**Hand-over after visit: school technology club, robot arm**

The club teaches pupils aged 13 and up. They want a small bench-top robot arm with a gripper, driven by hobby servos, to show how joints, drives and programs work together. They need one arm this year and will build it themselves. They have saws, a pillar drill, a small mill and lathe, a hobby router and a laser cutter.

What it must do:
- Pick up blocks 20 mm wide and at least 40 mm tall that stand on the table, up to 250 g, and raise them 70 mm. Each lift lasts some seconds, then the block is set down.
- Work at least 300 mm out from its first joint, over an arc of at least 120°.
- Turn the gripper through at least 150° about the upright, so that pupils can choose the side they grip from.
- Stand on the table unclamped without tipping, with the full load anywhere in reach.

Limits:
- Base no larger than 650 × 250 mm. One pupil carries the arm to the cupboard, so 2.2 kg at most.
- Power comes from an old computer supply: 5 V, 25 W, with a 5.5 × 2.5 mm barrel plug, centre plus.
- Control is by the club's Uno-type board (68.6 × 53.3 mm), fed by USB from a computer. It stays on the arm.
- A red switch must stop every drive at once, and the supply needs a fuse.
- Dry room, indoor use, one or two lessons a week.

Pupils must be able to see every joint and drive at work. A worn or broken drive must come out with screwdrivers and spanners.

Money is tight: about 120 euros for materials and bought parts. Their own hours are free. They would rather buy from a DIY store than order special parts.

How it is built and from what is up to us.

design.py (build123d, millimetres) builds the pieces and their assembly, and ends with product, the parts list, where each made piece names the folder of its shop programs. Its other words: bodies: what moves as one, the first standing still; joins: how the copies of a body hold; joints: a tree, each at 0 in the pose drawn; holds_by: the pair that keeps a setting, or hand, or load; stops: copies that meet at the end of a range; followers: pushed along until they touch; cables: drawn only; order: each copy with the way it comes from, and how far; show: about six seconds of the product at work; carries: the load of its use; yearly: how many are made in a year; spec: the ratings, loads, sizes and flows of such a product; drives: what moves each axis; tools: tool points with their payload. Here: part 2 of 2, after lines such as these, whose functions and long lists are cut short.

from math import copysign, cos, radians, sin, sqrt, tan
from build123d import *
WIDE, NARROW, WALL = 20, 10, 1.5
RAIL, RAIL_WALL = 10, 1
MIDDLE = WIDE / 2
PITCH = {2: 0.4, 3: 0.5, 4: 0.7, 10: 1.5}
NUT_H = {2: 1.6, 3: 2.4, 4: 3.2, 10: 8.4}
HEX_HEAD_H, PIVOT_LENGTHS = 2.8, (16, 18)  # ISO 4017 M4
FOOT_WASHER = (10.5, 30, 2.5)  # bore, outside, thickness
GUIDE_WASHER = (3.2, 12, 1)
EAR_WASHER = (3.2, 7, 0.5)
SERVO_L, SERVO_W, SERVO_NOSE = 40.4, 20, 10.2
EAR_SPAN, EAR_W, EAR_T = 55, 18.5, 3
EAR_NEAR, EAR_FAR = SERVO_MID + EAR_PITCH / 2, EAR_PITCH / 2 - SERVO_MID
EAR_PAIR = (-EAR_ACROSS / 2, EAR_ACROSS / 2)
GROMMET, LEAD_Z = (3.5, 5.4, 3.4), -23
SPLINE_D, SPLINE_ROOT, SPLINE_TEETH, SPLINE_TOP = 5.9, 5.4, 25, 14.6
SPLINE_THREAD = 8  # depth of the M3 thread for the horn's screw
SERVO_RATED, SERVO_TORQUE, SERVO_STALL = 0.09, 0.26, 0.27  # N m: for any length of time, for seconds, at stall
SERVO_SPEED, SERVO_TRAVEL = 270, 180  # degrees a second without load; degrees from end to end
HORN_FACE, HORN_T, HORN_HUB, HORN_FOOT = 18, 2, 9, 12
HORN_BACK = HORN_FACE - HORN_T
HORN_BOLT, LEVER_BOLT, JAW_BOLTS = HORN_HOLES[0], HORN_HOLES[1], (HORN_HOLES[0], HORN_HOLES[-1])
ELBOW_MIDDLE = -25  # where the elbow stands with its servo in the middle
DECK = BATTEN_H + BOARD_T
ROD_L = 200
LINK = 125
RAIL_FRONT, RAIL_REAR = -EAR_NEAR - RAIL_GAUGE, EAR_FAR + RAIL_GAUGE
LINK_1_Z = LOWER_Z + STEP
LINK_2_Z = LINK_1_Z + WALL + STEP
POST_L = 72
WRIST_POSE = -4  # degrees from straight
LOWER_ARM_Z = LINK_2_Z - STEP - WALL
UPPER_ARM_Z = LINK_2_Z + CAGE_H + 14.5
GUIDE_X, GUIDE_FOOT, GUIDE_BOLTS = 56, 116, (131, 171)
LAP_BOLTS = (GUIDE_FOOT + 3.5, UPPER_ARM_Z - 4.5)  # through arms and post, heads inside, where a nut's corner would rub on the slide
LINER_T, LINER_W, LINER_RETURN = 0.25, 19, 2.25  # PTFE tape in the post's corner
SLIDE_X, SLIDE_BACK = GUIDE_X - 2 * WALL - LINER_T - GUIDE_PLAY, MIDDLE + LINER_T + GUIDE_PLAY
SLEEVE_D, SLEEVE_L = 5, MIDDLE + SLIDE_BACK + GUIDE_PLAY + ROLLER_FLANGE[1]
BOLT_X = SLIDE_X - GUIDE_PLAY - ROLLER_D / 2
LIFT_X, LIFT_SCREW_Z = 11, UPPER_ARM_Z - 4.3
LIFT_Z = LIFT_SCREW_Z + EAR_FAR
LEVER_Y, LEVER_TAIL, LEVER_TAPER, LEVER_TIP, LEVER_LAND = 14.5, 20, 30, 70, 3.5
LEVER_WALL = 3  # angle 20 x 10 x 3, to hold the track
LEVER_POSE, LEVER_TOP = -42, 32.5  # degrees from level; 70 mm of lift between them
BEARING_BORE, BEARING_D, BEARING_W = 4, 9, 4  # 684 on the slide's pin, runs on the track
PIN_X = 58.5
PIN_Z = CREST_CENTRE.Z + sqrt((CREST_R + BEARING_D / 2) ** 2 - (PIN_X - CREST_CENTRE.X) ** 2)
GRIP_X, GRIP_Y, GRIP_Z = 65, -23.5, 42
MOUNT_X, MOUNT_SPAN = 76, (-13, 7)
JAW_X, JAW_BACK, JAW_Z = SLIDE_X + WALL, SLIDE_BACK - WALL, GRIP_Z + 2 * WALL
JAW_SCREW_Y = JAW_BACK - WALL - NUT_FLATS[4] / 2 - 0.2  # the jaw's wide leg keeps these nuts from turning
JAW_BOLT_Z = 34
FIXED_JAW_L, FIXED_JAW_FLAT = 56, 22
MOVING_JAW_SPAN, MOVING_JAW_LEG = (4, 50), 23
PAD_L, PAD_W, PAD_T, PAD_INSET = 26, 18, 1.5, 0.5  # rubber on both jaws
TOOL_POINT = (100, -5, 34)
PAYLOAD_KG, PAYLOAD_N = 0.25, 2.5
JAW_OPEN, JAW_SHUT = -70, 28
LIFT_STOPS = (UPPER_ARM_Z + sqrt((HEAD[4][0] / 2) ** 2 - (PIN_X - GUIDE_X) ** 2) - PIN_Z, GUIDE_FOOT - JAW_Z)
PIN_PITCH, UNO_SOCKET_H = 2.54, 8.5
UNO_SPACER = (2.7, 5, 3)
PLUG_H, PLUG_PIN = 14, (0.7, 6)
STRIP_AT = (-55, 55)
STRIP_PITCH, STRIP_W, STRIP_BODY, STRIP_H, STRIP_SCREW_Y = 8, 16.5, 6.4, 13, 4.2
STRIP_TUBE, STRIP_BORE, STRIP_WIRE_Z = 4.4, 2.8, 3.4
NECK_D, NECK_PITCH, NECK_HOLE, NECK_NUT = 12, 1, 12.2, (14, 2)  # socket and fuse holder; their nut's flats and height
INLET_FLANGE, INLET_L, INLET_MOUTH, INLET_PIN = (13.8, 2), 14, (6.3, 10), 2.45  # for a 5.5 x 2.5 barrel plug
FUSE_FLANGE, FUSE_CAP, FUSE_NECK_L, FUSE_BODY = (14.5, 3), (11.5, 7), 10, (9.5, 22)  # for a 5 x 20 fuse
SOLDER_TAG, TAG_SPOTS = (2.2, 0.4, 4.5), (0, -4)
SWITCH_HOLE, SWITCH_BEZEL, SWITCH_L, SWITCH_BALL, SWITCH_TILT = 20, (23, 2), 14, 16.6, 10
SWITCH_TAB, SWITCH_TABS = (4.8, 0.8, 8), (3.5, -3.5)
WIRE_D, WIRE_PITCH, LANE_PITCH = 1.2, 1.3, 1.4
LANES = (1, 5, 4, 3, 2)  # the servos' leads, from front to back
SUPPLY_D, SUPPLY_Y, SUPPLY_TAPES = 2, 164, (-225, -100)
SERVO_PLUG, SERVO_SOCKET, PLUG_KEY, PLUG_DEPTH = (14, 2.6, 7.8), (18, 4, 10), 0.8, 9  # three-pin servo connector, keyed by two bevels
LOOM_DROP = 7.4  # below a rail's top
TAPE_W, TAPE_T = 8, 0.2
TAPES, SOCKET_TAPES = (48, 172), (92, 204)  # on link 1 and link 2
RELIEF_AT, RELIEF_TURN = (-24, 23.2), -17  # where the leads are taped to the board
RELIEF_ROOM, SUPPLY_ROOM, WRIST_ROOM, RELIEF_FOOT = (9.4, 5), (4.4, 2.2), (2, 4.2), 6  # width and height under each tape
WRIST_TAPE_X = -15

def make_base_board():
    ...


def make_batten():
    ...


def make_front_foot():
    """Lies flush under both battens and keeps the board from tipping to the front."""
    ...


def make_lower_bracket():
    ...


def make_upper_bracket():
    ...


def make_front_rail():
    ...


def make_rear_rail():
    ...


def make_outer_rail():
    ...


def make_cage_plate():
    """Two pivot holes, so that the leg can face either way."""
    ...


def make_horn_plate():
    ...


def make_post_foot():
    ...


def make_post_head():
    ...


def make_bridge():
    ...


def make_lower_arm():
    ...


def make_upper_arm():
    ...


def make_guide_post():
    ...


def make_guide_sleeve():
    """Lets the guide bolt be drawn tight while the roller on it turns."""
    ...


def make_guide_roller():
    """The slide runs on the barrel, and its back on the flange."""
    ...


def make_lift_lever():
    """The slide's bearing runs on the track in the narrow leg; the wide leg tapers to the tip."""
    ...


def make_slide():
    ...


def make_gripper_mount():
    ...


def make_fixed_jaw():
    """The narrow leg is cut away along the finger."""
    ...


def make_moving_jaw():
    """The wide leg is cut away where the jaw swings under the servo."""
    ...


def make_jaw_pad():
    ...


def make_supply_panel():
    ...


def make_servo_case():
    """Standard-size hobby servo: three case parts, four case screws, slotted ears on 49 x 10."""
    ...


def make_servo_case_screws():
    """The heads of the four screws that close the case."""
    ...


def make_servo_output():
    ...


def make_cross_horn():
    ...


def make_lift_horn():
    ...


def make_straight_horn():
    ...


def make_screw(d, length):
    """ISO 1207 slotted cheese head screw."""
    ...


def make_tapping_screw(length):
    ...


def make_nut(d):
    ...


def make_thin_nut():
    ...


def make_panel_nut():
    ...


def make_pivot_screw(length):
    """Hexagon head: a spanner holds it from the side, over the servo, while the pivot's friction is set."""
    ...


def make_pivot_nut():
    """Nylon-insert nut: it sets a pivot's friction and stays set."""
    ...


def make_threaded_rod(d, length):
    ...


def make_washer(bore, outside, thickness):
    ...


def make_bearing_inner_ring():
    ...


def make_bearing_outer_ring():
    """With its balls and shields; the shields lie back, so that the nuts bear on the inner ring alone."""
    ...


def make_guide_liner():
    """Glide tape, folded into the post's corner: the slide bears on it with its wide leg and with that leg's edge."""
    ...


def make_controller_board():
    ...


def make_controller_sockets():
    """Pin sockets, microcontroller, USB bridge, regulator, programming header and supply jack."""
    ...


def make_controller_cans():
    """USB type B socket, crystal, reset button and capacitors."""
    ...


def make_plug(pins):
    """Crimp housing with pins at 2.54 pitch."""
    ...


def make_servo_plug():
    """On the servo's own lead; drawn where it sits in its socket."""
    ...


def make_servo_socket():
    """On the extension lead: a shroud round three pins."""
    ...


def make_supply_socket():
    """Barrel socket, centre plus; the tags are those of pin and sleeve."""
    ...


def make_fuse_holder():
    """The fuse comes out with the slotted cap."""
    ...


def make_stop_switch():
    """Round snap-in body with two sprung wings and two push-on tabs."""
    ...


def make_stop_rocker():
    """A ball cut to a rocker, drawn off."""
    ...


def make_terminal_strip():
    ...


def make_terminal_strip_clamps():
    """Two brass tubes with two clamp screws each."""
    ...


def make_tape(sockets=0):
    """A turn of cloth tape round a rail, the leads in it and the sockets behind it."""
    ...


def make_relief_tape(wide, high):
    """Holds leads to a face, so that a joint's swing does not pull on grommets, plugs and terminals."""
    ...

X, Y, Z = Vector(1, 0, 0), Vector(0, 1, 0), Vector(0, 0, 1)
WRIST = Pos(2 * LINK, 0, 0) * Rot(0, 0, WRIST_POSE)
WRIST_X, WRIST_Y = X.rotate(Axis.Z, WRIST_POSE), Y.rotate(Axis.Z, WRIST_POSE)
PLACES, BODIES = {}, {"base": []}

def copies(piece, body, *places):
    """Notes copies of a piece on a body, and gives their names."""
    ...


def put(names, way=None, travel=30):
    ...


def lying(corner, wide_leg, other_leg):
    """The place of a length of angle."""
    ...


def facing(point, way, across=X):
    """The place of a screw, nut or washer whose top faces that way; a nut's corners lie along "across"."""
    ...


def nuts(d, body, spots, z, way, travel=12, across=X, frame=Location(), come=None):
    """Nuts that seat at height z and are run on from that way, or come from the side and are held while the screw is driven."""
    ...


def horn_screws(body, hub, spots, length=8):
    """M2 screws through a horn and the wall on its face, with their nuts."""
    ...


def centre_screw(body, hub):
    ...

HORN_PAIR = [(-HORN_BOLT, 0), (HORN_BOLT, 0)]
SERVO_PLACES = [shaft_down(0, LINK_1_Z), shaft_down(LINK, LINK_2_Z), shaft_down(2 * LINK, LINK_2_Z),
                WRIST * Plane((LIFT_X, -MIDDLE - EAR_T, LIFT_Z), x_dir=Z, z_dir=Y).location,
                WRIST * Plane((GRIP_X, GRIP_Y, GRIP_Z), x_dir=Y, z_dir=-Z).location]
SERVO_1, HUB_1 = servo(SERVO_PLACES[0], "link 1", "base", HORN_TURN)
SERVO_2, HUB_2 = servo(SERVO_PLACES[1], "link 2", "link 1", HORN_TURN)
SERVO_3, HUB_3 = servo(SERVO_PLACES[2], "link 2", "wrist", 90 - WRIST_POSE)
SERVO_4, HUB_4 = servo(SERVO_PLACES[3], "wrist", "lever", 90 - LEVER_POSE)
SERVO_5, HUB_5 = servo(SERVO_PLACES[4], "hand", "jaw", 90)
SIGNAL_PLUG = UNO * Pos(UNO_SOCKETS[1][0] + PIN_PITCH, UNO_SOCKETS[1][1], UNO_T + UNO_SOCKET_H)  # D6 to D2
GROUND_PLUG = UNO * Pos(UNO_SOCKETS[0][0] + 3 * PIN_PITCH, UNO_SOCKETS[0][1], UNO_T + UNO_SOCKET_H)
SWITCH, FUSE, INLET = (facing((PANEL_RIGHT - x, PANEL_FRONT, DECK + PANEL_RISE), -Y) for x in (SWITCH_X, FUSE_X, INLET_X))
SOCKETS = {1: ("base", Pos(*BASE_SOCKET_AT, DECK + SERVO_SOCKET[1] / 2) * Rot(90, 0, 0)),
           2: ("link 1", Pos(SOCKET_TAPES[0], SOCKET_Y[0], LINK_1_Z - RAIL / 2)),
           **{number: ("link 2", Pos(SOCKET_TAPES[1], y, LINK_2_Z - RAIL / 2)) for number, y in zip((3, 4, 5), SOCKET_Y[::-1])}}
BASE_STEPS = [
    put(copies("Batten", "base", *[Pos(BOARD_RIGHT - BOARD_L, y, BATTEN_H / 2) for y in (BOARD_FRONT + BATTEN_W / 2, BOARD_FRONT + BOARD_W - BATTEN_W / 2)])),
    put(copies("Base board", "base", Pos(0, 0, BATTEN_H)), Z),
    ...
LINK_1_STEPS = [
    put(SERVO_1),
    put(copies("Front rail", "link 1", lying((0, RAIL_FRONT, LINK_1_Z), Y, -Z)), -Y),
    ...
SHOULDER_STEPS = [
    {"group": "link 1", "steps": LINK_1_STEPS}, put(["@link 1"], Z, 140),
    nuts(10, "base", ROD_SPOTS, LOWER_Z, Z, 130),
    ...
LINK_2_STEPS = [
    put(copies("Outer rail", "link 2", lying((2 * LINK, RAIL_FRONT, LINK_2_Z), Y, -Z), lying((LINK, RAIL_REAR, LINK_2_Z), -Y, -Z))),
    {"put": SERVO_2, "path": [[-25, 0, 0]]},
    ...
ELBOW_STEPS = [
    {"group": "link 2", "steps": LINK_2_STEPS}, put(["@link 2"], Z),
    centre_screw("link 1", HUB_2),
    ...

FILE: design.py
LEVER_PAIR = [(-LEVER_BOLT, 0), (LEVER_BOLT, 0)]
LEVER_SEAT = LEVER_Y + MIDDLE + EAR_T  # along servo 4's axis
LIFT_EARS = [(-EAR_FAR, y) for y in EAR_PAIR]
WRIST_STEPS = [
    {"group": "lower arm", "steps": [
        put(copies("Lower arm", "wrist", WRIST * lying((0, -MIDDLE, LOWER_ARM_Z), Y, Z))),
        put(copies("Straight horn", "wrist", HUB_3), Z),
        *horn_screws("wrist", HUB_3, HORN_PAIR)]},
    put(["@lower arm"], -Z),
    centre_screw("wrist", HUB_3),
    {"group": "upper arm", "steps": [
        put(copies("Upper arm", "wrist", WRIST * lying((0, -MIDDLE, UPPER_ARM_Z), Y, -Z))),
        put(SERVO_4, -WRIST_Y),
        put(copies("Ear washer", "wrist", *[SERVO_PLACES[3] * facing((x, y, 0), -Z) for x, y in LIFT_EARS]), -WRIST_Y, 35),
        put(copies("Screw M3x8", "wrist", *[SERVO_PLACES[3] * facing((x, y, -EAR_WASHER[2]), -Z) for x, y in LIFT_EARS]), -WRIST_Y, 40),
        put(copies("Nut M3", "wrist", *[SERVO_PLACES[3] * facing((x, y, EAR_T + WALL), Z, Y) for x, y in LIFT_EARS]), WRIST_Y, 25)]},
    put(["@upper arm"], Z),
    {"group": "guide post", "steps": [
        put(copies("Guide post", "wrist", WRIST * lying((GUIDE_X, -MIDDLE - WALL, 0), Y, -X))),
        put(copies("Guide liner", "wrist", WRIST * lying((GUIDE_X - WALL, -MIDDLE, GUIDE_FOOT), Y, -X)), WRIST_Y)]},
    put(copies("Screw M3x6", "wrist", *[WRIST * facing((BOLT_X, WALL - MIDDLE, z), Y) for z in LAP_BOLTS]), WRIST_Y, 25),
    put(["@guide post"], -WRIST_Y),
    put(copies("Nut M3", "wrist", *[WRIST * facing((BOLT_X, -MIDDLE - WALL, z), -Y) for z in LAP_BOLTS]), -WRIST_Y, 12),
]

LEVER_STEPS = [
    {"group": "lever", "steps": [
        put(copies("Lift horn", "lever", HUB_4)),
        put(copies("Screw M3x20", "lever", *[HUB_4 * facing((x, y, HORN_BACK), -Z) for x, y in LEVER_PAIR]), -WRIST_Y, 25),
        *[put(copies("Nut M3", "lever", *[HUB_4 * Pos(x, y, z) for x, y in LEVER_PAIR]), WRIST_Y, 20) for z in (HORN_FACE, LEVER_SEAT - NUT_H[3])],
        put(copies("Lift lever", "lever", HUB_4 * lying((0, -MIDDLE, LEVER_SEAT), Y, Z)), WRIST_Y, 20),
        put(copies("Nut M3", "lever", *[HUB_4 * Pos(x, y, LEVER_SEAT + LEVER_WALL) for x, y in LEVER_PAIR]), WRIST_Y, 20)]},
    put(["@lever"], WRIST_Y),
    centre_screw("lever", HUB_4),
]

JAW_SCREWS = [(GRIP_X + x, JAW_SCREW_Y) for x in EAR_PAIR]
GRIP_EARS = [(GRIP_X + x, GRIP_Y + EAR_NEAR) for x in EAR_PAIR]
LIFT_PIN = copies("Screw M4x16", "hand", WRIST * facing((PIN_X, JAW_BACK, PIN_Z), -Y))
BEARING = WRIST * facing((PIN_X, SLIDE_BACK + NUT_H[4], PIN_Z), Y)
FIXED_JAW_PLACE = WRIST * lying((JAW_X, JAW_BACK, JAW_Z), -Z, -Y)
MOVING_JAW_PLACE = WRIST * lying((GRIP_X, GRIP_Y + NARROW / 2, GRIP_Z - HORN_FACE - WALL), Z, -Y)
HAND_STEPS = [
    {"group": "hand", "steps": [
        put(copies("Slide", "hand", WRIST * lying((SLIDE_X, SLIDE_BACK, 0), -Y, X))),
        put(copies("Fixed jaw", "hand", FIXED_JAW_PLACE), -WRIST_Y),
        put(copies("Jaw pad", "hand", FIXED_JAW_PLACE * Pos(PAD_INSET + PAD_L / 2 - FIXED_JAW_L, MIDDLE, WALL)), -WRIST_Y),
        put(copies("Screw M3x6", "hand", WRIST * facing((PIN_X, JAW_BACK - WALL, JAW_BOLT_Z), -Y)), -WRIST_Y),
        put(copies("Nut M3", "hand", WRIST * facing((PIN_X, SLIDE_BACK, JAW_BOLT_Z), Y)), WRIST_Y, 10),
        put(copies("Gripper mount", "hand", WRIST * lying((MOUNT_X, 0, GRIP_Z + WALL), -X, -Z)), -WRIST_Y),
        nuts(4, "hand", JAW_SCREWS, GRIP_Z, -Z, 25, frame=WRIST, come=-WRIST_Y),
        put(copies("Screw M4x8", "hand", *[WRIST * Pos(x, y, JAW_Z) for x, y in JAW_SCREWS]), Z, 15),
        put(SERVO_5, -WRIST_Y),
        put(copies("Screw M3x8", "hand", *[WRIST * Pos(x, y, GRIP_Z + WALL) for x, y in GRIP_EARS]), Z, 12),
        put(copies("Ear washer", "hand", *[WRIST * facing((x, y, GRIP_Z - EAR_T), -Z) for x, y in GRIP_EARS]), -Z, 12),
        nuts(3, "hand", GRIP_EARS, GRIP_Z - EAR_T - EAR_WASHER[2], -Z, frame=WRIST),
        {"group": "jaw", "steps": [
            put(copies("Moving jaw", "jaw", MOVING_JAW_PLACE)),
            put(copies("Jaw pad", "jaw", MOVING_JAW_PLACE * facing((MOVING_JAW_SPAN[1] - PAD_INSET - PAD_L / 2, MIDDLE, 0), -Z)), WRIST_Y),
            put(copies("Cross horn", "jaw", HUB_5), Z),
            *horn_screws("jaw", HUB_5, [(r, 0) for r in JAW_BOLTS])]},
        put(["@jaw"], -Z, 25),
        centre_screw("jaw", HUB_5),
        put(LIFT_PIN, -WRIST_Y),
        put(copies("Nut M4", "hand", WRIST * facing((PIN_X, SLIDE_BACK, PIN_Z), Y)), WRIST_Y, 20),
        put(copies("Bearing inner ring", "hand", BEARING) + copies("Bearing outer ring", "bearing", BEARING), WRIST_Y, 20),
        put(copies("Nut M4", "hand", BEARING * Pos(0, 0, BEARING_W)), WRIST_Y, 20)]},
    {"put": ["@hand"], "path": [list(WRIST_Y * 22), list(WRIST_X * 60)]},
    put(copies("Guide sleeve", "wrist", *[WRIST * facing((BOLT_X, -MIDDLE, z), Y) for z in GUIDE_BOLTS]), WRIST_Y),
    put(copies("Guide roller", "wrist", *[WRIST * facing((BOLT_X, SLEEVE_L - MIDDLE, z), -Y) for z in GUIDE_BOLTS]), WRIST_Y),
    put(copies("Guide washer", "wrist", *[WRIST * facing((BOLT_X, SLEEVE_L - MIDDLE, z), Y) for z in GUIDE_BOLTS]), WRIST_Y),
    put(copies("Screw M3x30", "wrist", *[WRIST * facing((BOLT_X, SLEEVE_L - MIDDLE + GUIDE_WASHER[2], z), Y) for z in GUIDE_BOLTS]), WRIST_Y, 40),
    put(copies("Guide washer", "wrist", *[WRIST * facing((BOLT_X, -MIDDLE - WALL, z), -Y) for z in GUIDE_BOLTS]), -WRIST_Y, 12),
    put(copies("Nut M3", "wrist", *[WRIST * facing((BOLT_X, -MIDDLE - WALL - GUIDE_WASHER[2], z), -Y) for z in GUIDE_BOLTS]), -WRIST_Y, 12),
]

RAIL_TAPES = [("Tape", "link 1", TAPES[0], LINK_1_Z), ("Tape", "link 2", TAPES[1], LINK_2_Z),
              ("Socket tape", "link 1", SOCKET_TAPES[0], LINK_1_Z), ("Bundle tape", "link 2", SOCKET_TAPES[1], LINK_2_Z)]
WIRING_STEPS = [
    *[put(copies("Servo socket", body, place), Z if body == "base" else -Z, 15) for body, place in SOCKETS.values()],
    *[{"put": copies(name, body, Pos(x, RAIL_FRONT + RAIL / 2, z - RAIL / 2)), "in_place": "wound"} for name, body, x, z in RAIL_TAPES],
    *[{"put": copies("Servo plug", body, place), "path": [list(X * (PLUG_DEPTH + 1)), list(Z * (-30 if body == "link 1" else 30))]} for body, place in SOCKETS.values()],
    put(copies("Wrist tape", "wrist", WRIST * Pos(WRIST_TAPE_X, 0, UPPER_ARM_Z)), Z, 10),
    put(copies("Relief tape", "base", Pos(*RELIEF_AT, DECK) * Rot(0, 0, RELIEF_TURN)), Z, 10),
    put(copies("Supply tape", "base", *[Pos(x, SUPPLY_Y, DECK) for x in SUPPLY_TAPES]), Z, 10),
    put(copies("Signal plug", "base", SIGNAL_PLUG) + copies("Ground plug", "base", GROUND_PLUG), Z),
]


# ---------------------------------------------------------------- leads
def on(body, *points):
    return [(body, Vector(*point)) for point in points]


def grommet(number, body):
    """Where a lead leaves its servo."""
    return [(body, (SERVO_PLACES[number - 1] * Pos(SERVO_NOSE + GROMMET[0] + out, 0, LEAD_Z)).position) for out in (0, 1)]


def lane(number):
    """The leads lie side by side under the front rails."""
    return RAIL_FRONT + 2 + (LANES.index(number) - 1) * LANE_PITCH


def along_link_2(number):
    """In the outer link's rail, and in a loop under the elbow."""
    y, z = lane(number), LINK_2_Z - LOOM_DROP
    return (on("link 2", (177, y, z), (168, y, z), (153, y, 117), (148, y, 98))
            + on("link 1", (132, y, 86), (114, y, 88), (104, y, 101), (96, y, LINK_1_Z - LOOM_DROP)))


def along_link_1(number):
    """In the inner link's rail, and in a loop under the shoulder."""
    y, z = lane(number), LINK_1_Z - LOOM_DROP
    return on("link 1", (68, y, z), (44, y, z), (31, y, 98), (25, y, 80)) + on("base", (14, y + 5, 58), (spread(number), 6 + spread(number), DECK + 8))


def spread(number):
    """A lead's place in the bundle on the base."""
    return (LANES.index(number) - 2) * LANE_PITCH


def over_base(number):
    """Under the relief tape, behind the column."""
    step = spread(number)
    return on("base", (-16 + step, 20 + step, DECK + 3), (-32 + step, 26 + step, DECK + 3))


def terminal(pole, number):
    """The way into one pole of the terminal strip."""
    mouth = Vector(STRIP_AT[0] + pole * STRIP_PITCH / 2, STRIP_AT[1] - STRIP_W / 2, DECK + STRIP_WIRE_Z) + (X * 1.45).rotate(Axis.Y, 60 * number)
    return [("base", mouth + Vector(3, -10, 0)), ("base", mouth), ("base", mouth + Y * 2)]


def plug_pin(plug, pin):
    """The way over to a pin of the controller."""
    top = (plug * Pos(pin * PIN_PITCH, 0, PLUG_H)).position
    return [("base", top + Vector(*shift)) for shift in ((18, 3, -8), (12, 1, 7), (4, 0, 10), (0, 0, 4), (0, 0, 0))]


def headings(way):
    points = [point for _, point in way]
    steps = [b - a for a, b in zip(points, points[1:])]
    return [(a / a.dot(a) + b / b.dot(b)).normalized() for a, b in zip(steps[:1] + steps, steps + steps[-1:])]


def wire(finish, way, d=WIRE_D):
    return {"d": d, "finish": finish, "through": [[body, list(point), list(heading)] for (body, point), heading in zip(way, headings(way))]}


def flat_lead(number, back, way):
    """White, red and black side by side, from the back of a plug (+) or socket (-) along their way."""
    body, place = SOCKETS[number]
    way = [(body, (place * Pos(x, 0, 0)).position) for x in (back, back + copysign(3, back))] + way
    across = Plane(place).z_dir
    sides = [across * PIN_PITCH, across * (PIN_PITCH + WIRE_PITCH) / 2]
    for heading in headings(way)[2:]:
        flat = heading.cross(Y) if abs(heading.Y) < 0.8 else across - heading * across.dot(heading)
        across = flat.normalized() * (1 if flat.dot(across) >= 0 else -1)
        sides.append(across * WIRE_PITCH)
    return [[(body, point + side * k) for (body, point), side in zip(way, sides)] for k in (1, 0, -1)]


def servo_lead(number):
    """From the plug to the servo."""
    cores = flat_lead(number, SERVO_SOCKET[0] / 2 - PLUG_DEPTH + SERVO_PLUG[0], LEAD_WAYS[number][::-1])
    return [wire(finish, core) for finish, core in zip((WHITE, RED, BLACK), cores)]


def extension_lead(number):
    """From the socket to the base; behind the column the cores part for their terminals."""
    white, red, black = flat_lead(number, -SERVO_SOCKET[0] / 2, EXTENSION_WAYS[number] + over_base(number))
    return [wire(WHITE, white + on("base", (-60, 24 + spread(number), DECK + 4)) + plug_pin(SIGNAL_PLUG, 5 - number)),
            wire(RED, red + terminal(1, number)), wire(BLACK, black + terminal(-1, number))]


def tag(unit, y, depth):
    """The way out of a tag behind the supply panel."""
    return [("base", (unit * Pos(0, y, -depth - out)).position) for out in (0, 4)]


def panel_link(start, end):
    """A bow of wire between two tags."""
    bow = (start[-1][1] + end[-1][1]) / 2 + Y * 13
    return wire(RED, start + [("base", bow)] + end[::-1], SUPPLY_D)


def supply_run(finish, start, pole):
    """From the panel along the board's rear edge, and forward into the back of the terminal strip."""
    x, y, z = start[-1][1].X, SUPPLY_Y + pole * 0.55 * SUPPLY_D, DECK + SUPPLY_D / 2
    mouth = Vector(STRIP_AT[0] + pole * STRIP_PITCH / 2, STRIP_AT[1] + STRIP_W / 2, DECK + STRIP_WIRE_Z)
    run = on("base", (x + 4, y - 9, z + 9), (x + 17, y - 0.5, z + 3), (x + 30, y, z + 0.3), (x + 38, y, z), (x + 45, y, z),
             *[(at + side * TAPE_W, y, z) for at in SUPPLY_TAPES for side in (-2, -1, 1, 2)], (mouth.X - 7, y - 5, z + 0.5), (mouth.X, y - 22, z + 0.5))
    return wire(finish, start + run + [("base", mouth + Y * out) for out in (12, 0, -2)], SUPPLY_D)


WHITE, RED, BLACK = "white plastic", "#b01c28 plastic", "black plastic"
LEAD_WAYS = {
    1: grommet(1, "link 1") + on("link 1", (-4, -31, 131), (0, -40, 120), (10, -46, 108), (25, -42, 103), (34, -31, 100), (23, -24, 90))
    + on("base", (16, -33, 75), (25, -45, 65), (42, -46, 64), (54, -36, 69), (47, -24, 57), (42, -15, 41), (33, -7, 33)),
    2: grommet(2, "link 2") + on("link 2", (121, -25, 154), (109, -39, 136), (117, -46, 116), (133, -43, 104), (148, -32, 98), (139, -24, 87))
    + on("link 1", (129, -32, 73), (134, -44, 63), (149, -45, 60), (163, -34, 61), (153, -23, 52), (140, -19, 40), (127, -14, 42), (120, -10, 62), (118, -8.5, 86), (116, -8.5, 101)),
    3: grommet(3, "link 2") + on("link 2", (248, -28, 152), (241, -29, 142), (236, -17, 141), (235, -6, 137), (231, -1, 130)),
    4: grommet(4, "wrist") + on("wrist", (257, -31, 236), (246, -20, 234), (237, -11, 223), (242, -6, 205), (246, -3, 193), (242, 0.3, 187.8), (238.5, 0.8, 187.1), (231, 1.3, 187.1), (221, 2, 192), (211, 1, 194), (208, -2, 183))
    + on("link 2", (224, -4, 165), (229, -4.5, 146), (228, -4.5, 134)),
    5: grommet(5, "hand") + on("hand", (315, -6, 73), (319, -9, 86), (327, -17, 92), (335, -29, 85), (338, -46, 75), (329, -64, 70), (308, -69, 65), (286, -63, 56))
    + on("wrist", (266, -48, 59), (260, -34, 70), (276, -24, 82), (289, -33, 89), (276, -45, 88), (262, -44, 91), (259, -33, 99), (271, -25, 110), (281, -32, 121), (268, -43, 124))
    + on("link 2", (253, -45, 127), (243, -38, 135), (234, -26, 138), (231, -13, 139), (228, -8, 132.5)),
}
EXTENSION_WAYS = {1: on("base", (-11, 1, DECK + 3), (-12, 10, DECK + 3)), 2: along_link_1(2),
                  **{number: along_link_2(number) + along_link_1(number) for number in (3, 4, 5)}}
INLET_PLUS, INLET_MINUS = (tag(INLET, y, INLET_L + SOLDER_TAG[2]) for y in TAG_SPOTS)
FUSE_IN, FUSE_OUT = (tag(FUSE, y, FUSE_BODY[1] + SOLDER_TAG[2]) for y in TAG_SPOTS)
SWITCH_IN, SWITCH_OUT = (tag(SWITCH, y, SWITCH_L + SWITCH_TAB[2]) for y in SWITCH_TABS)

if __name__ == "__main__":
    base_board, batten, front_foot = make_base_board(), make_batten(), make_front_foot()
    lower_bracket, upper_bracket = make_lower_bracket(), make_upper_bracket()
    front_rail, rear_rail, outer_rail = make_front_rail(), make_rear_rail(), make_outer_rail()
    cage_plate, horn_plate = make_cage_plate(), make_horn_plate()
    post_foot, post_head, bridge = make_post_foot(), make_post_head(), make_bridge()
    lower_arm, upper_arm, guide_post, guide_sleeve = make_lower_arm(), make_upper_arm(), make_guide_post(), make_guide_sleeve()
    guide_roller, lift_lever, slide = make_guide_roller(), make_lift_lever(), make_slide()
    gripper_mount, fixed_jaw, moving_jaw = make_gripper_mount(), make_fixed_jaw(), make_moving_jaw()
    jaw_pad, supply_panel = make_jaw_pad(), make_supply_panel()

    def placed(name, piece):
        return [place * piece for place in PLACES[name]]

    assembly = Compound(children=[
        *placed("Base board", base_board),  # Base board
        *placed("Batten", batten),  # Batten
        *placed("Front foot", front_foot),  # Front foot
        *placed("Column rod", make_threaded_rod(10, ROD_L)),  # Column rod
        *placed("Lower bracket", lower_bracket),  # Lower bracket
        *placed("Upper bracket", upper_bracket),  # Upper bracket
        *placed("Front rail", front_rail),  # Front rail
        *placed("Rear rail", rear_rail),  # Rear rail
        *placed("Outer rail", outer_rail),  # Outer rail
        *placed("Cage plate", cage_plate),  # Cage plate
        *placed("Horn plate", horn_plate),  # Horn plate
        *placed("Post foot", post_foot),  # Post foot
        *placed("Bridge post", make_threaded_rod(4, POST_L)),  # Bridge post
        *placed("Post head", post_head),  # Post head
        *placed("Bridge", bridge),  # Bridge
        *placed("Lower arm", lower_arm),  # Lower arm
        *placed("Upper arm", upper_arm),  # Upper arm
        *placed("Guide post", guide_post),  # Guide post
        *placed("Guide sleeve", guide_sleeve),  # Guide sleeve
        *placed("Guide roller", guide_roller),  # Guide roller
        *placed("Guide liner", make_guide_liner()),  # Guide liner
        *placed("Lift lever", lift_lever),  # Lift lever
        *placed("Slide", slide),  # Slide
        *placed("Bearing inner ring", make_bearing_inner_ring()),  # Bearing inner ring
        *placed("Bearing outer ring", make_bearing_outer_ring()),  # Bearing outer ring
        *placed("Gripper mount", gripper_mount),  # Gripper mount
        *placed("Fixed jaw", fixed_jaw),  # Fixed jaw
        *placed("Moving jaw", moving_jaw),  # Moving jaw
        *placed("Jaw pad", jaw_pad),  # Jaw pad
        *placed("Servo case", make_servo_case()),  # Servo case
        *placed("Servo case screws", make_servo_case_screws()),  # Servo case screws
        *placed("Servo output", make_servo_output()),  # Servo output
        *placed("Cross horn", make_cross_horn()),  # Cross horn
        *placed("Lift horn", make_lift_horn()),  # Lift horn
        *placed("Straight horn", make_straight_horn()),  # Straight horn
        *placed("Servo plug", make_servo_plug()),  # Servo plug
        *placed("Servo socket", make_servo_socket()),  # Servo socket
        *placed("Controller board", make_controller_board()),  # Controller board
        *placed("Controller sockets", make_controller_sockets()),  # Controller sockets
        *placed("Controller cans", make_controller_cans()),  # Controller cans
        *placed("Signal plug", make_plug(5)),  # Signal plug
        *placed("Ground plug", make_plug(1)),  # Ground plug
        *placed("Terminal strip", make_terminal_strip()),  # Terminal strip
        *placed("Terminal strip clamps", make_terminal_strip_clamps()),  # Terminal strip clamps
        *placed("Supply panel", supply_panel),  # Supply panel
        *placed("Supply socket", make_supply_socket()),  # Supply socket
        *placed("Fuse holder", make_fuse_holder()),  # Fuse holder
        *placed("Panel nut", make_panel_nut()),  # Panel nut
        *placed("Stop switch", make_stop_switch()),  # Stop switch
        *placed("Stop rocker", make_stop_rocker()),  # Stop rocker
        *placed("Spacer", make_washer(*UNO_SPACER)),  # Spacer
        *placed("Tape", make_tape()),  # Tape
        *placed("Socket tape", make_tape(1)),  # Socket tape
        *placed("Bundle tape", make_tape(3)),  # Bundle tape
        *placed("Relief tape", make_relief_tape(*RELIEF_ROOM)),  # Relief tape
        *placed("Supply tape", make_relief_tape(*SUPPLY_ROOM)),  # Supply tape
        *placed("Wrist tape", make_relief_tape(*WRIST_ROOM)),  # Wrist tape
        *placed("Tapping screw 9.5", make_tapping_screw(9.5)),  # Tapping screw 9.5
        *placed("Tapping screw 13", make_tapping_screw(13)),  # Tapping screw 13
        *placed("Screw M2x8", make_screw(2, 8)),  # Screw M2x8
        *placed("Screw M3x6", make_screw(3, 6)),  # Screw M3x6
        *placed("Screw M3x8", make_screw(3, 8)),  # Screw M3x8
        *placed("Screw M3x20", make_screw(3, 20)),  # Screw M3x20
        *placed("Screw M3x30", make_screw(3, 30)),  # Screw M3x30
        *placed("Screw M4x8", make_screw(4, 8)),  # Screw M4x8
        *placed("Screw M4x16", make_screw(4, 16)),  # Screw M4x16
        *placed("Screw M4x45", make_screw(4, 45)),  # Screw M4x45
        *placed("Pivot screw M4x16", make_pivot_screw(16)),  # Pivot screw M4x16
        *placed("Pivot screw M4x18", make_pivot_screw(18)),  # Pivot screw M4x18
        *placed("Nut M2", make_nut(2)),  # Nut M2
        *placed("Nut M3", make_nut(3)),  # Nut M3
        *placed("Nut M4", make_nut(4)),  # Nut M4
        *placed("Thin nut M4", make_thin_nut()),  # Thin nut M4
        *placed("Nut M10", make_nut(10)),  # Nut M10
        *placed("Pivot nut", make_pivot_nut()),  # Pivot nut
        *placed("Foot washer", make_washer(*FOOT_WASHER)),  # Foot washer
        *placed("Guide washer", make_washer(*GUIDE_WASHER)),  # Guide washer
        *placed("Ear washer", make_washer(*EAR_WASHER)),  # Ear washer
    ])

ANGLE_PIECES = ["Lower bracket", "Upper bracket", "Front rail", "Rear rail", "Outer rail", "Cage plate", "Horn plate", "Post foot", "Post head", "Bridge",
                "Lower arm", "Upper arm", "Guide post", "Lift lever", "Slide", "Gripper mount", "Fixed jaw", "Moving jaw", "Supply panel"]
SCREWS = [(2, 8), (3, 6), (3, 8), (3, 20), (3, 30), (4, 8), (4, 16), (4, 45)]
TAPE_PIECES = ["Tape", "Socket tape", "Bundle tape", "Relief tape", "Supply tape", "Wrist tape"]
SERVO = "hobby servo standard 45 g, plastic gears, 0.26 N m, 5 V 1 A, with lead"
CONTROLLER = "Arduino Uno R3 controller board, 5 V over USB"
STRIP = "black screw connector block, two ways, 24 A"
STOP_SWITCH = "round rocker switch, hole 20, on-off, 10 A 250 V"


def slotted_screw(d, length):
    return {"bought": f"slotted cheese head screw ISO 1207 M{d} x {length}, 4.8", "material": "mild steel", "finish": "zinc steel",
            "threads": [{"male": True, "d": d, "pitch": PITCH[d], "from": [0, 0, 0], "to": [0, 0, -length]}]}


def neck_thread(male, end):
    return [{"male": male, "d": NECK_D, "pitch": NECK_PITCH, "from": [0, 0, 0], "to": [0, 0, end]}]


def servo_range(middle):
    return [middle - SERVO_TRAVEL / 2, middle + SERVO_TRAVEL / 2]


def at_wrist(x, y, z):
    return list((WRIST * Pos(x, y, z)).position)


product = {
    "name": "DIY servo robot arm",
    "yearly": 1,
    "pieces": {
        "Base board": {"folder": "base_board", "material": "MDF", "finish": "pine"},
        "Batten": {"folder": "batten", "material": "spruce", "finish": "spruce"},
        "Front foot": {"folder": "front_foot", "material": "aluminium 6063-T6", "finish": "aluminium"},
        **{name: {"folder": name.lower().replace(" ", "_"), "material": "aluminium 6063-T6", "finish": "aluminium"} for name in ANGLE_PIECES},
        "Guide sleeve": {"folder": "guide_sleeve", "material": "brass C360", "finish": "brass"},
        "Guide roller": {"folder": "guide_roller", "material": "PTFE", "finish": "dark grey plastic"},
        "Jaw pad": {"folder": "jaw_pad", "material": "rubber EPDM", "finish": "#b8babc plastic"},
        "Guide liner": {"bought": f"PTFE glide tape {LINER_W} x {LINER_T}, etched and self-adhesive", "material": "PTFE", "finish": "grey plastic", "grams": 0.7},
        **{f"Bearing {ring} ring": {"bought": "BEARING 684"} for ring in ("inner", "outer")},
        "Column rod": {"bought": f"ROD M10x{ROD_L}", "finish": "zinc steel"},
        "Bridge post": {"bought": f"ROD M4x{POST_L}", "finish": "zinc steel"},
        "Servo case": {"bought": SERVO, "material": "ABS", "finish": "black plastic", "grams": 43.7},
        "Servo case screws": {"bought": SERVO, "material": "mild steel", "finish": "zinc steel", "grams": 0.3},
        "Servo output": {"bought": SERVO, "material": "PA6", "finish": "white plastic", "grams": 1,
                         "threads": [{"male": False, "d": 3, "pitch": PITCH[3], "from": [0, 0, SPLINE_TOP], "to": [0, 0, SPLINE_TOP - SPLINE_THREAD]}]},
        **{name: {"bought": "servo horn, four arms, 25 teeth", "material": "PA6", "finish": "black plastic", "grams": 1} for name in ("Cross horn", "Lift horn")},
        "Straight horn": {"bought": "servo horn, two arms, 25 teeth", "material": "PA6", "finish": "black plastic", "grams": 0.7},
        "Servo plug": {"bought": "servo plug, 3 poles, 2.54 mm pitch, keyed, 3 A", "material": "PA6", "finish": "black plastic", "grams": 0.4},
        "Servo socket": {"bought": "servo socket with extension lead 3 x 0.25 mm2, keyed, 3 A", "material": "PA6", "finish": "black plastic", "grams": 0.8},
        "Controller board": {"bought": CONTROLLER, "material": "FR4", "finish": "#0b6478 plastic", "grams": 12},
        "Controller sockets": {"bought": CONTROLLER, "material": "PBT-GF30", "finish": "black plastic", "grams": 8},
        "Controller cans": {"bought": CONTROLLER, "material": "mild steel", "finish": "zinc steel", "grams": 5},
        "Signal plug": {"bought": "crimp plug, 5 pins, 2.54 mm pitch", "material": "PA6", "finish": "black plastic", "grams": 0.8},
        "Ground plug": {"bought": "crimp plug, 1 pin, 2.54 mm pitch", "material": "PA6", "finish": "black plastic", "grams": 0.2},
        "Terminal strip": {"bought": STRIP, "material": "PA6", "finish": "black plastic", "grams": 1.8},
        "Terminal strip clamps": {"bought": STRIP, "material": "brass", "finish": "brass", "grams": 2.7},
        "Supply socket": {"bought": "panel socket for a 5.5 x 2.5 barrel plug, two solder tags, M12 x 1, 24 V 5 A", "material": "PA6-GF30", "finish": "black plastic", "grams": 2.6,
                          "threads": neck_thread(True, -INLET_L)},
        "Fuse holder": {"bought": "panel fuse holder 5 x 20, M12, with fast fuse 5 A", "material": "bakelite", "finish": "black plastic", "grams": 5,
                        "threads": neck_thread(True, -FUSE_NECK_L)},
        "Panel nut": {"bought": "panel nut M12 x 1, 14 across flats", "material": "brass", "finish": "nickel", "grams": 1.1, "threads": neck_thread(False, NECK_NUT[1])},
        "Stop switch": {"bought": STOP_SWITCH, "material": "PA6", "finish": "black plastic", "grams": 4.1},
        "Stop rocker": {"bought": STOP_SWITCH, "material": "PC", "finish": "red plastic", "grams": 1.6},
        "Spacer": {"bought": "round spacer M2.5 x 3, bore 2.7, outside 5, nylon", "material": "PA6", "finish": "white plastic", "grams": 0.05},
        **{name: {"bought": "cloth adhesive tape, 8 wide", "material": "fabric", "finish": "#a9aaac plastic", "grams": 0.1} for name in TAPE_PIECES},
        "Tapping screw 9.5": {"bought": "TAPPING 2.2x9.5"},
        "Tapping screw 13": {"bought": "TAPPING 2.2x13"},
        **{f"Screw M{d}x{length}": slotted_screw(d, length) for d, length in SCREWS},
        **{f"Pivot screw M4x{length}": {"bought": f"ISO4017 M4x{length}", "finish": "zinc steel"} for length in PIVOT_LENGTHS},
        **{f"Nut M{d}": {"bought": f"ISO4032 M{d}", "finish": "zinc steel"} for d in NUT_H},
        "Thin nut M4": {"bought": "ISO4035 M4", "finish": "zinc steel"},
        "Pivot nut": {"bought": "ISO10511 M4", "finish": "zinc steel"},
        "Foot washer": {"bought": "large or penny washer ISO7093 M10, 30 x 2.5, zinc steel", "material": "mild steel", "finish": "zinc steel", "grams": 12.2},
        "Guide washer": {"bought": "large or penny washer M3, 12 x 1, zinc steel", "material": "mild steel", "finish": "zinc steel", "grams": 0.8},
        "Ear washer": {"bought": "ISO7089 M3", "finish": "zinc steel"},
    },
    "bodies": BODIES,

    "joins": [
        *[[batten_copy, "Base board-1", "glue"] for batten_copy in ("Batten-1", "Batten-2")],
        *[[arm, "Guide post-1", "glue"] for arm in ("Lower arm-1", "Upper arm-1")],  # epoxy keeps the two screwed laps from turning
        ["Guide liner-1", "Guide post-1", "glue"], ["Jaw pad-1", "Fixed jaw-1", "glue"], ["Jaw pad-2", "Moving jaw-1", "glue"],
        *[[tape, "Front rail-1", "glue"] for tape in ("Tape-1", "Socket tape-1")],
        *[[tape, "Outer rail-1", "glue"] for tape in ("Tape-2", "Bundle tape-1")],
        ["Wrist tape-1", "Upper arm-1", "glue"],
        *[[stuck, "Base board-1", "glue"] for stuck in ("Relief tape-1", "Supply tape-1", "Supply tape-2", "Servo socket-1")],
        *[[f"Servo socket-{number}", "Socket tape-1" if number == 2 else "Bundle tape-1", "glue"] for number in (2, 3, 4, 5)],
        ["Stop switch-1", "Supply panel-1", "snap"],
        *[[parts, "Controller board-1", "solder"] for parts in ("Controller sockets-1", "Controller cans-1")],
        *[[plug, "Controller sockets-1", "press"] for plug in ("Signal plug-1", "Ground plug-1")],  # pins in spring contacts, pulled by hand
        *[[f"Servo plug-{number}", f"Servo socket-{number}", "press"] for number in SOCKETS],
    ],
    # To the rear the shoulder ends where its cage nears the column; the jaw ends short of its servo and of the fixed jaw.
    # Elbow and wrist take the servo's whole travel; the elbow's horn is set off centre, toward the front.
    "joints": [
        {"name": "shoulder", "type": "hinge", "on": "base", "moves": "link 1", "at": [0, 0, LINK_1_Z], "axis": [0, 0, 1], "range": [-90, 58]},
        {"name": "elbow", "type": "hinge", "on": "link 1", "moves": "link 2", "at": [LINK, 0, LINK_2_Z], "axis": [0, 0, 1], "range": servo_range(ELBOW_MIDDLE)},
        {"name": "wrist", "type": "hinge", "on": "link 2", "moves": "wrist", "at": [2 * LINK, 0, LINK_2_Z], "axis": [0, 0, 1], "range": servo_range(-WRIST_POSE)},
        {"name": "lift", "type": "hinge", "on": "wrist", "moves": "lever", "at": at_wrist(LIFT_X, 0, LIFT_Z), "axis": list(-WRIST_Y), "range": [0, LEVER_TOP - LEVER_POSE]},
        {"name": "slide", "type": "slide", "on": "wrist", "moves": "hand", "at": at_wrist(JAW_X, 0, sum(GUIDE_BOLTS) / 2), "axis": [0, 0, 1], "range": list(LIFT_STOPS)},
        {"name": "grip", "type": "hinge", "on": "hand", "moves": "jaw", "at": at_wrist(GRIP_X, GRIP_Y, GRIP_Z), "axis": [0, 0, 1], "range": [JAW_OPEN, JAW_SHUT]},
        {"name": "bearing", "type": "hinge", "on": "hand", "moves": "bearing", "at": list(BEARING.position), "axis": list(WRIST_Y)},
        {"name": "switch", "type": "hinge", "on": "base", "moves": "rocker", "at": list(SWITCH.position), "axis": [-1, 0, 0], "range": [0, 2 * SWITCH_TILT],
         "holds_by": ["Stop switch-1", "Stop rocker-1"]},
    ],
    "stops": [{"joint": "slide", "at": LIFT_STOPS[0], "between": [*LIFT_PIN, "Guide post-1"]},
              {"joint": "slide", "at": LIFT_STOPS[1], "between": ["Fixed jaw-1", "Guide post-1"]}],
    "followers": [{"joint": "slide", "between": ["Bearing outer ring-1", "Lift lever-1"], "toward": -1}],
    # Lifting the payload is short-time duty for its servo: some seconds at a time, with the hand set down between.
    "drives": [{"joint": joint, "by": [f"Servo case-{k + 1}", f"Servo output-{k + 1}"], "rated": SERVO_RATED, "peak": SERVO_STALL, "speed": SERVO_SPEED, "brake": False}
               for k, joint in enumerate(("shoulder", "elbow", "wrist", "lift", "grip"))],
    # The board stands free: on its front feet it holds 250 g in every pose.
    "tools": [{"on": "Fixed jaw-1", "at": at_wrist(*TOOL_POINT), "payload_kg": PAYLOAD_KG}],
    # Servo rail: 5 V, 5 A at stall, from a computer power supply into the barrel socket. Plus runs through the 5 A fuse and the red stop switch,
    # which cuts all five drives, to the terminal strip; minus runs straight there. These wires are 0.75 mm2.
    # Logic rail: 5 V, 50 mA, from the host computer into the controller's USB socket. One black wire joins the two grounds.
    # Servos 1 to 5 (shoulder, elbow, wrist, lift, grip), 1 A each, hold their own driver and potentiometer. Each is plugged into an extension lead
    # of 3 x 0.25 mm2: red to the strip's plus, black to its minus, white to the controller's D2 to D6 (50 Hz, 1.5 ms at the middle).
    "cables": [*[core for number in SOCKETS for core in servo_lead(number) + extension_lead(number)],
               wire(BLACK, terminal(-1, 0)[:0:-1] + on("base", (-62, 37, DECK + 4), (-73, 33, DECK + 8)) + plug_pin(GROUND_PLUG, 0)),
               panel_link(INLET_PLUS, FUSE_IN), panel_link(FUSE_OUT, SWITCH_IN), supply_run(RED, SWITCH_OUT, 1), supply_run(BLACK, INLET_MINUS, -1)],
    "order": BASE_STEPS + SHOULDER_STEPS + ELBOW_STEPS + WRIST_STEPS + HAND_STEPS + LEVER_STEPS + WIRING_STEPS,
    "show": [
        {"move": {"switch": 2 * SWITCH_TILT}, "seconds": 0.2},
        {"move": {"grip": -60, "lift": 62}, "seconds": 0.6},
        {"move": {"shoulder": 35, "elbow": -100, "wrist": 45}, "seconds": 1},
        {"move": {"lift": 14}, "seconds": 0.4},
        {"move": {"grip": 10}, "seconds": 0.4},
        {"move": {"lift": 44}, "seconds": 1.2},
        {"move": {"shoulder": -35, "elbow": 60, "wrist": -50}, "seconds": 1.6},
        {"move": {"lift": 14}, "seconds": 0.5},
        {"move": {"grip": -60}, "seconds": 0.4},
        {"move": {"shoulder": 0, "elbow": 0, "wrist": 0, "lift": 0, "grip": 0}, "seconds": 0.8},
        {"move": {"switch": 0}, "seconds": 0.2},
    ],
    "carries": [{"on": ["Fixed jaw-1"], "newtons": PAYLOAD_N}],
    "spec": {"grams": 1830,
             "volts": 5, "watts": 25,
             # The guide runs dry. With a friction of 0.1 on its PTFE, hand and payload (3.3 N) take 0.19 to 0.25 N m over the whole stroke.
             "work": [{"drive": "lift", "by": "motor", "out": "slide", "travel": 70, "newtons": PAYLOAD_N, "rated": 1000 * SERVO_TORQUE}]},
}
